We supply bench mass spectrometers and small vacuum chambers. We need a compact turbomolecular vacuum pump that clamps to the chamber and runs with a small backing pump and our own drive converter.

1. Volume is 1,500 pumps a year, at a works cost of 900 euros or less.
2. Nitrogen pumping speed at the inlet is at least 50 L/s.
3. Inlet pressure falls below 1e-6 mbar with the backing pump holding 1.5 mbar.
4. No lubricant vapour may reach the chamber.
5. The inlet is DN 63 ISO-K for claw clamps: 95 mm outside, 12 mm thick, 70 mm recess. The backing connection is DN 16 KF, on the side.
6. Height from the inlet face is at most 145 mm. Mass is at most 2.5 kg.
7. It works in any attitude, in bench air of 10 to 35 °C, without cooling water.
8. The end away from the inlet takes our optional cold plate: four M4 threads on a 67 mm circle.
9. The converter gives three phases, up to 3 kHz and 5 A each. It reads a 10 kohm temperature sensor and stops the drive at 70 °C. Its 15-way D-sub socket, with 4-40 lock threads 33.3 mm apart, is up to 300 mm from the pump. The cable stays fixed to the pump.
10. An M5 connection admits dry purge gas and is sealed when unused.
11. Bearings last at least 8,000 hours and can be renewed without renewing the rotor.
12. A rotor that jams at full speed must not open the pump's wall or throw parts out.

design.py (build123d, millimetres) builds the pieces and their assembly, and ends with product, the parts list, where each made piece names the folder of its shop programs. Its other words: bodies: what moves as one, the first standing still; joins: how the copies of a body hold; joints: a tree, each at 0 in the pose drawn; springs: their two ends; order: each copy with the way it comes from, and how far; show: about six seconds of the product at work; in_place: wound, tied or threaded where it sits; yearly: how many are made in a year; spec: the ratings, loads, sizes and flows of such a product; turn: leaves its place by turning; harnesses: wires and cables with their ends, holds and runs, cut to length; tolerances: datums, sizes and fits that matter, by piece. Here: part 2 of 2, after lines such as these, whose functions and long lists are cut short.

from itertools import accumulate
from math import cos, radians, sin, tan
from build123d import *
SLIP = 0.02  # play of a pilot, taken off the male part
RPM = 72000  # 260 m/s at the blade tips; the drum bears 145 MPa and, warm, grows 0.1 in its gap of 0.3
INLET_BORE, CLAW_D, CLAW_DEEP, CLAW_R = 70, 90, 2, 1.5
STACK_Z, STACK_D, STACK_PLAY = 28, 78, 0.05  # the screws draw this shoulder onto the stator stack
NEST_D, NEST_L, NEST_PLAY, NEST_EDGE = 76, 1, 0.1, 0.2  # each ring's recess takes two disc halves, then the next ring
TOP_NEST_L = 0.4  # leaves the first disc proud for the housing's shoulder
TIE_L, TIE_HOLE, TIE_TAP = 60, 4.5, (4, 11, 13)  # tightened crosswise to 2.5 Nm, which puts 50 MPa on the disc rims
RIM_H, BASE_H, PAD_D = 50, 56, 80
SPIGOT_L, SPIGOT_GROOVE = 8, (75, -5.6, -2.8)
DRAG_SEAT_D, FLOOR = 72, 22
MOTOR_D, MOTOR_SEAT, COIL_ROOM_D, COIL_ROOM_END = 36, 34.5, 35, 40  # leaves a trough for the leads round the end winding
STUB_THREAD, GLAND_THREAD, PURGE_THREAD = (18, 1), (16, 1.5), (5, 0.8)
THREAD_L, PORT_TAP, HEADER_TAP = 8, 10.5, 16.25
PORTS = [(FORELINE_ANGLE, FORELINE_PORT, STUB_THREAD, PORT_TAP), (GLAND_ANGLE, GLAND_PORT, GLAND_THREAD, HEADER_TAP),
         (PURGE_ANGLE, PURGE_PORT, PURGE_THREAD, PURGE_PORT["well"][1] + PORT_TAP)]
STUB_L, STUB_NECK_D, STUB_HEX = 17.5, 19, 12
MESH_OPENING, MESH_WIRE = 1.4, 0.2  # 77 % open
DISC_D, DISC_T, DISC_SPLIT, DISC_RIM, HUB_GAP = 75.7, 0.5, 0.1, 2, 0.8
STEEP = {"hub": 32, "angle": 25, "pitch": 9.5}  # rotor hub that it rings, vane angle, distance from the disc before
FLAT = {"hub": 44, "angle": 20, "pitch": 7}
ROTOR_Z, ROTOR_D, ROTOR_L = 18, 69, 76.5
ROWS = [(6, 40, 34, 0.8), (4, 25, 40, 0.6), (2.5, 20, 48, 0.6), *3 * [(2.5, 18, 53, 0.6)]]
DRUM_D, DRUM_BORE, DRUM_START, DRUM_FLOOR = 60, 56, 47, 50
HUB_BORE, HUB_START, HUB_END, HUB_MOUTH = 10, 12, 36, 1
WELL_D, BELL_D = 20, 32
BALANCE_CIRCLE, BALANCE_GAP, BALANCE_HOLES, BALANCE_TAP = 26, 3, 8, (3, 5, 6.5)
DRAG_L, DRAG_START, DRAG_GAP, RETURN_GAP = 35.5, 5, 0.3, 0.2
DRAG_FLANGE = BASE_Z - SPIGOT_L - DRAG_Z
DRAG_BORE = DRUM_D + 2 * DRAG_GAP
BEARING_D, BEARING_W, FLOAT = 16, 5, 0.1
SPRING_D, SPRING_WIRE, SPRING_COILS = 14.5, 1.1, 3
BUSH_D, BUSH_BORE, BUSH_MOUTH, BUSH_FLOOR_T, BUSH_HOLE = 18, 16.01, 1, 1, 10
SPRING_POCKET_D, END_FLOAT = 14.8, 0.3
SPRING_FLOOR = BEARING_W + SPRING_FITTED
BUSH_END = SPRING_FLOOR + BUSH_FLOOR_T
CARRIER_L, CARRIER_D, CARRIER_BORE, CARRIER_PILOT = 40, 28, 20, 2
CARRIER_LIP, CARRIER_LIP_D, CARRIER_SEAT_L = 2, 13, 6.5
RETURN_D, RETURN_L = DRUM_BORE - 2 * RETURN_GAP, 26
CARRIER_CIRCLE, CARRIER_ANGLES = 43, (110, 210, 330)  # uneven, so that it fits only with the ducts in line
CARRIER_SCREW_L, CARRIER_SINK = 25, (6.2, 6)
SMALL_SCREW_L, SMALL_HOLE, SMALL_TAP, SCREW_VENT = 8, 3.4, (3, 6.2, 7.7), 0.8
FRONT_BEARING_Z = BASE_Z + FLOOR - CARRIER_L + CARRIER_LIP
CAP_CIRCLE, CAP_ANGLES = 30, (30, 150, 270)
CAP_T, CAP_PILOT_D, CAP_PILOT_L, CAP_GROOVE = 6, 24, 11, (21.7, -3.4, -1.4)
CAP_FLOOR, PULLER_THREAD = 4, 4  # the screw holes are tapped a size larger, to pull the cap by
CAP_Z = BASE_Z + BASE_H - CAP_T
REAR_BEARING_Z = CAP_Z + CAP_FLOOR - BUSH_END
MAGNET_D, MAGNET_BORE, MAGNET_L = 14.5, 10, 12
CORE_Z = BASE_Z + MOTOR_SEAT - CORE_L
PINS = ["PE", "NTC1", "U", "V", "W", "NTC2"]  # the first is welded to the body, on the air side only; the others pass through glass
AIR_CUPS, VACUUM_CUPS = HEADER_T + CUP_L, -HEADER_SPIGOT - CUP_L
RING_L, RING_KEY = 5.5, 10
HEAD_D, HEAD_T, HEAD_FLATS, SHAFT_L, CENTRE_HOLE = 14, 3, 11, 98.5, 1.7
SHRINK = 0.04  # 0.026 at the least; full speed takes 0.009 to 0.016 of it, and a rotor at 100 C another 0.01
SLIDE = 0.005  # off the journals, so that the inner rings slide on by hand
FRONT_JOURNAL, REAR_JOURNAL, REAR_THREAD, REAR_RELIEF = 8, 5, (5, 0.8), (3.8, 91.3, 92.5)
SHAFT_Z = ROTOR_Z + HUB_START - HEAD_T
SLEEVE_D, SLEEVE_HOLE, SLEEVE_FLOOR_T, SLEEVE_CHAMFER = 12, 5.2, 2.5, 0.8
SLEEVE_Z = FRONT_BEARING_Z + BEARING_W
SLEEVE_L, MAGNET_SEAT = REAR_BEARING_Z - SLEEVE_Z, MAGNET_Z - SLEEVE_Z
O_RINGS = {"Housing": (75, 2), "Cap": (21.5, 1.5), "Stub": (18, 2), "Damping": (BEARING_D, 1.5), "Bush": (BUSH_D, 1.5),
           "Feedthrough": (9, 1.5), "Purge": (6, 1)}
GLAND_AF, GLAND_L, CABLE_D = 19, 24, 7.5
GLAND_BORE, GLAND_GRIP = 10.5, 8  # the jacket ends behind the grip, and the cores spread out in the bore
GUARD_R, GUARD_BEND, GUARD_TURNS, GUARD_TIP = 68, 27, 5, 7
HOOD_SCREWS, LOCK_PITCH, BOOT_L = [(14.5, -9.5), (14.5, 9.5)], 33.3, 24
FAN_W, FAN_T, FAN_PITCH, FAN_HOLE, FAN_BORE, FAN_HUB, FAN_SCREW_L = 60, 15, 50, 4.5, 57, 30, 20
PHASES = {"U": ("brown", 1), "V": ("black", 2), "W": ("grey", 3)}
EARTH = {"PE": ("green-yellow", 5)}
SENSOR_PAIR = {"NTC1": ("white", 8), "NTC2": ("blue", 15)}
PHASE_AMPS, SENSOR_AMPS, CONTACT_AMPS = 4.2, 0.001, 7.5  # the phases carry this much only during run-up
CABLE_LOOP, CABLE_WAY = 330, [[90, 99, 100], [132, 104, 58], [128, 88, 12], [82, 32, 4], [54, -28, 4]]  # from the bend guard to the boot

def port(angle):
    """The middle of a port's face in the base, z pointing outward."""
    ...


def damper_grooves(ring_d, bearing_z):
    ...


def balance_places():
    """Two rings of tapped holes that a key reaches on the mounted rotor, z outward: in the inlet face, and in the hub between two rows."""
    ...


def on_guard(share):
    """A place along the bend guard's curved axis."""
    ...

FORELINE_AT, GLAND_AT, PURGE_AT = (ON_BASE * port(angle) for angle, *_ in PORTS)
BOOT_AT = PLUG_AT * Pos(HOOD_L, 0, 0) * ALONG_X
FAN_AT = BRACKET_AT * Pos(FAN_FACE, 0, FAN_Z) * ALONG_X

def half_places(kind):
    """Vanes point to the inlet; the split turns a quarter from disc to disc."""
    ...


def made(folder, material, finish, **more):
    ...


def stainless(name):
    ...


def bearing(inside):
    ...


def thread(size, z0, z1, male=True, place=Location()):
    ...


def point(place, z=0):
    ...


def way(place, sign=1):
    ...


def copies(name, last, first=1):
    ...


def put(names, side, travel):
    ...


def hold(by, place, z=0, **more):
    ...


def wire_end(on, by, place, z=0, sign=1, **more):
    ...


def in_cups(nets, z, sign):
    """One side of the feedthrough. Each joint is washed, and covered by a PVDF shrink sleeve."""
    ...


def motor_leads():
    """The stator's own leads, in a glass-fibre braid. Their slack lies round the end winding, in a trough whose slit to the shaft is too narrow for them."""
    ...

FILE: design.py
def pump_cable():
    """Its screens are clamped in the plug's hood, and joined to PE by a solder sleeve where the jacket ends in the gland."""
    cores = (PHASES, 0.5, PHASE_AMPS), (EARTH, 0.5, 0), (SENSOR_PAIR, 0.14, SENSOR_AMPS)
    return {
        "name": "Pump cable", "after": "Feedthrough-1",
        "ends": {"air side": in_cups(PINS, AIR_CUPS, 1),
                 "plug": wire_end("Plug shell-1", "D-sub 15", BOOT_AT, drawn="Plug hood-1", amps=CONTACT_AMPS, fitted_in_place=True)},
        "holds": {"gland": hold("Cable gland-1", GLAND_AT, GLAND_L - GLAND_GRIP / 2, after="Cable gland-1"),
                  "guard": hold("Cable gland-1", GLAND_AT * on_guard(1), GUARD_TIP / 2, after="Cable gland-1"),
                  "boot": hold("Plug boot-1", BOOT_AT, BOOT_L - 1, after="Plug boot-1")},
        "runs": [["air side", 30.5, "gland", 39.5, "guard", CABLE_LOOP, *CABLE_WAY, "boot", BOOT_L - 1, "plug"]],
        "cables": [{"kind": "4x0.5 + 2x0.14 screened motor cable, its sensor pair twisted and screened", "d": CABLE_D, "from": "air side", "to": "plug",
                    "cores": [[net, net, str(pin), f"{colour} {mm2} mm2", amps] for nets, mm2, amps in cores for net, (colour, pin) in nets.items()]}]}


def stack_steps():
    """From the base toward the inlet: two stator halves come in from the sides and drop into the last ring's recess; the next ring follows."""
    halves = list(zip(copies("Steep stator half", 4) + copies("Flat stator half", 6), half_places(STEEP) + half_places(FLAT)))
    steps = []
    for ring in reversed(["Housing-1", "Long spacer-1", *copies("Short spacer", 3)]):
        steps += [{"put": [name], "path": [[0, 0, -NEST_L - 0.05], list(45 * place.y_axis.direction)]} for name, place in (halves.pop(), halves.pop())]
        steps.append(put(ring, DOWN, 70))
    return steps


def fit(d, z, size, **more):
    """The band on a diameter about the piece's axis."""
    return {"at": [0, 0, z], "d": d, "size": size, **more}


def level(d, z, band):
    """The band on the height of a plane face."""
    return {"at": [-d / 2, 0, z], "place": band}


def soft_seat(ring_d, bearing_z):
    """The bands on a bore in which a ring floats, and on the grooves of its O-rings."""
    return [fit(ring_d + FLOAT, bearing_z + BEARING_W / 2, "H7", position=TRUE),
            *[fit(root, (z0 + z1) / 2, "H9") for root, z0, z1 in damper_grooves(ring_d, bearing_z)]]


UP, DOWN = [0, 0, 1], [0, 0, -1]
ALLOY = "aluminium 6061-T6"
STACK_LAND = DISC_D - 2
STACK_BAND, FLOAT_BAND = 0.03, 0.05  # on each length that sets the gaps between the rows, and the end float
GROUND, TRUE, RECHUCKED = 0.01, 0.025, 0.04  # position of a diameter that is ground, turned in one chucking with its datum, or in the next
RING_FITS = [fit(STACK_D - STACK_PLAY, 3, "h7"), fit(INLET_BORE, 3, "H8", position=RECHUCKED), fit(NEST_D, -TOP_NEST_L / 2, "H9")]
PLUG = f"D-sub plug 15-way with metal hood, cable clamp and turned crimp contacts {CONTACT_AMPS} A"
PLUG_COPIES = ["Plug hood-1", "Plug shell-1", "Plug boot-1", *copies("Plug screw", 2), *copies("Plug thumbscrew", 2)]

product = {
    "name": "Compact turbomolecular vacuum pump",
    "yearly": 1500,
    "pieces": {
        "Housing": made("housing", ALLOY, "aluminium"),
        "Base": made("base", ALLOY, "aluminium", threads=[thread(size, 0, -deep, False, port(angle)) for angle, _, size, deep in PORTS[:2]]),
        "Bearing cap": made("bearing_cap", ALLOY, "aluminium"),
        "Bearing carrier": made("bearing_carrier", ALLOY, "aluminium"),
        "Rotor": made("rotor", "aluminium 7075-T6", "aluminium"),  # cut from bar, where larger lots take a forged blank
        "Steep stator half": made("steep_stator_half", "aluminium 5052-H32", "aluminium"),
        "Flat stator half": made("flat_stator_half", "aluminium 5052-H32", "aluminium"),
        "Long spacer": made("long_spacer", ALLOY, "aluminium"),
        "Short spacer": made("short_spacer", ALLOY, "aluminium"),
        "Drag stator": made("drag_stator", ALLOY, "aluminium"),
        "Shaft": made("shaft", "stainless steel 420", "stainless steel"),
        "Shaft sleeve": made("shaft_sleeve", "stainless steel 420", "stainless steel"),  # magnetic, and grows as the shaft does
        "Bearing bush": made("bearing_bush", "stainless steel 420", "stainless steel"),
        "Preload spring": made("preload_spring", "stainless spring steel 301", "stainless steel"),
        "Motor core": made("motor_core", "electrical steel NO20", "dark green paint"),  # the coat is insulating epoxy powder
        "Motor winding": made("motor_winding", "copper winding", "copper"),
        "Foreline stub": made("foreline_stub", "stainless steel 304", "stainless steel", threads=[thread(STUB_THREAD, 0, -THREAD_L)]),
        "Feedthrough ring": made("feedthrough_ring", "stainless steel 304", "stainless steel", threads=[thread(GLAND_THREAD, RING_L, 0)]),
        "Snap ring": made("snap_ring", "stainless spring steel 301", "stainless steel", flexible=True),
        "Fan bracket": made("fan_bracket", "aluminium 5052-H32", "aluminium"),
        "Inlet screen": {"bought": f"DN 63 splinter screen, rim-bound wire mesh {MESH_OPENING} x {MESH_WIRE}", "material": "stainless steel 304",
                         "finish": "stainless steel", "grams": 3},
        "Front bearing inner": bearing(FRONT_JOURNAL),
        "Front bearing outer": bearing(FRONT_JOURNAL),
        "Rear bearing inner": bearing(REAR_JOURNAL),
        "Rear bearing outer": bearing(REAR_JOURNAL),
        "Motor magnet": {"bought": "four-pole SmCo ring magnet in a retaining sleeve 14.5 x 10 x 12", "material": "magnet SmCo", "finish": "steel", "grams": 9},
        "Thermistor": {"bought": "NTC thermistor 10 kohm", "finish": "black plastic", "grams": 0.1},
        "Feedthrough": {"bought": "glass-sealed vacuum feedthrough, 5 pins 5 A and a case pin, solder cups", "material": "stainless steel 304",
                        "finish": "stainless steel", "grams": 7},
        "Cable gland": {"bought": "cable gland M16x1.5 with spiral bend guard", "material": "PA6", "finish": "black plastic", "grams": 11,
                        "threads": [thread(GLAND_THREAD, 0, -THREAD_L)]},
        "Purge cover": {"bought": "ribbed push-in cover cap for a 14 mm hole", "material": "LDPE", "finish": "#606060 plastic", "grams": 1},
        "Cooling fan": {"bought": "axial fan 60x60x15, 24 V DC, 20 m3/h or more, ball bearings, with finger guard, lead and plug-in supply",
                        "finish": "black plastic", "grams": 60},
        "Plug hood": {"bought": PLUG, "material": "zinc", "finish": "nickel", "grams": 35},
        "Plug shell": {"bought": PLUG, "finish": "brass", "grams": 8},
        "Plug boot": {"bought": PLUG, "material": "rubber", "finish": "black rubber", "grams": 1},
        "Plug screw": {"bought": PLUG, "finish": "steel", "grams": 0.5},
        "Plug thumbscrew": {"bought": PLUG, "finish": "nickel", "grams": 2.5},
        "Housing screw": stainless(f"ISO4762 M4x{TIE_L}"),
        "Cap screw": stainless(f"ISO4762 M3x{SMALL_SCREW_L}"),
        "Carrier screw": stainless(f"ISO4762 M3x{CARRIER_SCREW_L} vented"),
        "Balance screw, thread lock": stainless("ISO4026 M3x4 vented"),  # every thread lock is a vacuum grade
        "Purge screw": stainless("ISO7380 M5x8"),
        "Fan screw": stainless(f"ISO4762 M4x{FAN_SCREW_L}"),
        "Fan bracket screw": stainless(f"ISO4762 M3x{SMALL_SCREW_L}"),
        "Bearing nut, thread lock": stainless("ISO4032 M5"),
        **{f"{name} O-ring": {"bought": f"ORING {inside}x{cord}", "material": "rubber FKM", "finish": "black rubber"}
           for name, (inside, cord) in O_RINGS.items()},
    },
    "bodies": {
        "frame": ["Base-1"],
        "rotor": ["Rotor-1", "Shaft-1", "Shaft sleeve-1", "Bearing nut, thread lock-1", "Motor magnet-1",
                  "Front bearing inner-1", "Rear bearing inner-1", *copies("Balance screw, thread lock", 4)],
    },
    "joins": [
        ["Rotor-1", "Shaft-1", "press"],  # shrunk
        ["Motor magnet-1", "Shaft sleeve-1", "glue"], ["Motor core-1", "Base-1", "glue"], ["Thermistor-1", "Motor winding-1", "glue"],
        ["Motor winding-1", "Motor core-1", "glue"],  # impregnated together
        ["Snap ring-1", "Housing-1", "snap"], ["Purge cover-1", "Base-1", "press"],
    ],
    # Both bearings carry the shaft, and it is driven one way only
    "joints": [{"name": "spin", "type": "hinge", "on": "frame", "moves": "rotor", "at": [0, 0, FRONT_BEARING_Z + BEARING_W / 2], "axis": UP}],
    "springs": [{"copy": "Preload spring-1", "from": ["frame", [0, 0, REAR_BEARING_Z + BEARING_W]], "to": ["frame", [0, 0, REAR_BEARING_Z + SPRING_FLOOR]]}],
    "harnesses": [motor_leads(), pump_cable()],
    "order": [
        {"put": ["Base-1"]},
        {"group": "motor", "steps": [
            {"put": ["Motor core-1"]}, {"put": ["Motor winding-1"], "in_place": "wound"}, put("Thermistor-1", UP, 10)]},
        # The stator goes in on heat-curing epoxy with its leads hanging out of the port, where they are soldered to the feedthrough.
        # Turning it then reels them in while the feedthrough follows to its ledge.
        {**put("@motor", DOWN, 55), "turn": {"at": [0, 0, CORE_Z], "axis": UP, "angle": 200}},
        {"group": "feedthrough", "steps": [{"put": ["Feedthrough-1"]}, put("Feedthrough O-ring-1", way(GLAND_AT, -1), 12)]},
        put("@feedthrough", way(GLAND_AT), 30),
        put("Feedthrough ring-1", way(GLAND_AT), 20),  # 2 Nm and thread lock; the bare ledge earths the pump
        put("Cable gland-1", way(GLAND_AT), 15),  # over the cable's free end; the cable is pushed in a little to slacken its cores, then clamped
        put("Stub O-ring-1", way(FORELINE_AT), 10), put("Foreline stub-1", way(FORELINE_AT), 15),
        put("Purge O-ring-1", way(PURGE_AT), 15), put("Purge screw-1", way(PURGE_AT), 20), put("Purge cover-1", way(PURGE_AT), 10),
        {"group": "carrier", "steps": [
            {"put": ["Bearing carrier-1"]}, put("Damping O-ring-1", UP, 45), put("Damping O-ring-2", UP, 45),
            put(["Front bearing inner-1", "Front bearing outer-1"], UP, 45)]},
        put("@carrier", DOWN, 40), put(copies("Carrier screw", 3), DOWN, 45), put("Drag stator-1", DOWN, 45),
        # The shaft, chilled in liquid nitrogen, drops into the rotor at 150 C with 0.008 of play or more
        {"group": "spindle", "steps": [{"put": ["Rotor-1"]}, put("Shaft-1", DOWN, 110)]},
        put("@spindle", DOWN, 75),
        {"group": "sleeve", "steps": [{"put": ["Shaft sleeve-1"]}, put("Motor magnet-1", UP, 20)]},  # balanced by itself on a mandrel
        put("@sleeve", UP, 70), put(["Rear bearing inner-1", "Rear bearing outer-1"], UP, 20),
        put("Bearing nut, thread lock-1", UP, 15),  # 2 Nm; with it off, the spindle draws out of both bearings and bares the carrier's screws
        put("Preload spring-1", UP, 15),
        {"group": "cap", "steps": [
            {"put": ["Bearing cap-1"]}, put("Bush O-ring-2", DOWN, 12), put("Bush O-ring-1", DOWN, 12), put("Bearing bush-1", DOWN, 20),
            put("Cap O-ring-1", DOWN, 15)]},
        put("@cap", UP, 25), put(copies("Cap screw", 3), UP, 15),
        # Balancing decides which holes take a screw
        *[put(name, way(place), 20) for name, place in zip(copies("Balance screw, thread lock", 4), balance_places()[::BALANCE_HOLES // 2])],
        put("Housing O-ring-1", DOWN, 60),
        *stack_steps(),
        put(copies("Housing screw", 6), UP, 70), put("Inlet screen-1", DOWN, 12),
        {"put": ["Snap ring-1"], "in_place": "opened"},  # squeezed to pass the bore, it springs open in its groove
        {"group": "fan", "steps": [
            {"put": ["Fan bracket-1"]}, put("Cooling fan-1", way(FAN_AT), 30), put(copies("Fan screw", 4), way(FAN_AT), 40)]},
        put("@fan", UP, 70), put(copies("Fan bracket screw", 2), UP, 15),
        put(PLUG_COPIES, UP, 30),  # wired to the cable, then closed round it
    ],
    "show": [{"move": {"spin": 360}, "seconds": 2}, {"move": {"spin": 2520}, "seconds": 4, "steady": True}],
    # At the worst, the drum's gap of 0.3 loses 0.095 to growth, 0.065 to float, 0.065 to the pilots and 0.065 to run-out
    "tolerances": {name: {"general": "ISO 2768-fH", "datums": [[-d / 2, 0, z] for d, z in datums], "features": features} for name, datums, features in [
        ("Shaft", [(HUB_BORE - 1, FRONT_BEARING_Z - SHAFT_Z), (FRONT_JOURNAL - SLIDE, SLEEVE_Z - SHAFT_Z)], [
            fit(FRONT_JOURNAL - SLIDE, SLEEVE_Z - SHAFT_Z, "h5", ra=0.4), fit(REAR_JOURNAL - SLIDE, REAR_BEARING_Z + 2 - SHAFT_Z, "h5", ra=0.4),
            fit(HUB_BORE + SHRINK, HEAD_T + 5, "h5", ra=0.4), level(HEAD_FLATS - 0.5, HEAD_T, STACK_BAND)]),
        ("Shaft sleeve", [(FRONT_JOURNAL + 1, 0), (FRONT_JOURNAL, 5)], [
            fit(FRONT_JOURNAL, 5, "H6"), fit(MAGNET_BORE - SLIP, MAGNET_SEAT + 5, "h6", position=GROUND), level(SLEEVE_HOLE + 1, SLEEVE_L, STACK_BAND)]),
        ("Rotor", [(WELL_D - 3, HUB_START), (HUB_BORE, HUB_START + 5)], [
            fit(HUB_BORE, HUB_START + 5, "H5"), fit(ROTOR_D, ROWS[0][0] / 2, "h8", position=TRUE),
            fit(DRUM_D, ROTOR_L - 5, "h8", position=RECHUCKED), fit(DRUM_BORE, ROTOR_L - 5, "H8", position=RECHUCKED)]),
        ("Housing", [(STACK_LAND, STACK_Z), (STACK_D, STACK_Z + 5)], [
            fit(STACK_D, STACK_Z + 5, "H7", ra=0.8), fit(INLET_BORE, ROTOR_Z, "H8", position=TRUE)]),
        ("Base", [(DRUM_D, FLOOR), (MOTOR_D, FLOOR + 5)], [
            fit(MOTOR_D, FLOOR + 5, "H7"), fit(DRAG_SEAT_D, 5, "H7", position=TRUE), fit(CAP_PILOT_D, COIL_ROOM_END + 5, "H7", position=TRUE, ra=0.8),
            fit(STACK_D - STACK_PLAY, -1, "h7", position=TRUE), fit(SPIGOT_GROOVE[0], SPIGOT_GROOVE[1] + 1, "h9"),
            level(CAP_CIRCLE, BASE_H - CAP_T, FLOAT_BAND), level(STACK_LAND, -SPIGOT_L, STACK_BAND)]),
        ("Bearing carrier", [(CARRIER_CIRCLE, 0), (MOTOR_D - SLIP, 1)], [
            fit(MOTOR_D - SLIP, 1, "h6"), fit(RETURN_D, -RETURN_L / 2, "h8", position=TRUE), *soft_seat(BEARING_D, CARRIER_LIP - CARRIER_L),
            level(BEARING_D - 1, CARRIER_LIP - CARRIER_L, FLOAT_BAND)]),
        ("Bearing cap", [(CAP_CIRCLE, 0), (CAP_PILOT_D - SLIP, -CAP_PILOT_L / 2)], [
            fit(CAP_PILOT_D - SLIP, -CAP_PILOT_L / 2, "h6"), fit(CAP_GROOVE[0], CAP_GROOVE[1] + 1, "h9"), *soft_seat(BUSH_D, REAR_BEARING_Z - CAP_Z),
            level(SPRING_D, CAP_FLOOR, FLOAT_BAND)]),
        ("Bearing bush", [(SPRING_D, BUSH_END), (BUSH_D, 2)], [
            fit(BUSH_D, 2, "h6"), fit(BUSH_BORE, 2, "JS5", position=GROUND, ra=0.4), level(SPRING_POCKET_D + 0.5, BEARING_W + END_FLOAT, FLOAT_BAND)]),
        ("Drag stator", [(STACK_LAND, DRAG_FLANGE), (DRAG_SEAT_D - SLIP, DRAG_L / 2)], [
            fit(DRAG_SEAT_D - SLIP, DRAG_L / 2, "h6"), fit(DRAG_BORE, DRAG_L / 2, "H8", position=TRUE), *RING_FITS, level(STACK_LAND, 0, STACK_BAND)]),
        *[(name, [(STACK_LAND, length), (STACK_D - STACK_PLAY, 3)], [*RING_FITS, fit(NEST_D - NEST_PLAY, length - 0.5, "h9"), level(STACK_LAND, 0, STACK_BAND)])
          for name, length in (("Long spacer", STEEP["pitch"] - DISC_T), ("Short spacer", FLAT["pitch"] - DISC_T))],
    ]},
    "spec": {
        "mates": [["Housing-1", "ISO-K63 flange", [0, 0, 0], DOWN], ["Foreline stub-1", "KF16 flange", point(FORELINE_AT, STUB_L), way(FORELINE_AT)]],
        "vacuum": ["Housing-1", "Base-1", "Bearing cap-1", "Foreline stub-1"],
        "mbar": 1e-7,  # with the foreline under 2 mbar; compression about 5e8 for nitrogen, 5e3 for helium, 500 for hydrogen
        "bake_c": 80, "range_c": [5, 40], "rpm": RPM,
        "volts": 24, "watts": 100,  # what a separate converter draws at run-up; it feeds three phases and limits their current
        "grams": 2035,
        "hot": {"Motor core-1": 70, "Housing-1": 80},  # no heaters: the motor's trip point and the inlet's bake-out limit
        "loads": [{"in": "Housing-1", "bar": 1}, {"joint": "spin", "newton_metres": 0.013}],  # the bar presses from outside
        "flows": [{"of": "air", "in": [0, 0, 0.5], "out": point(FORELINE_AT, STUB_L - 2)}],  # rarefied gas
    },
}
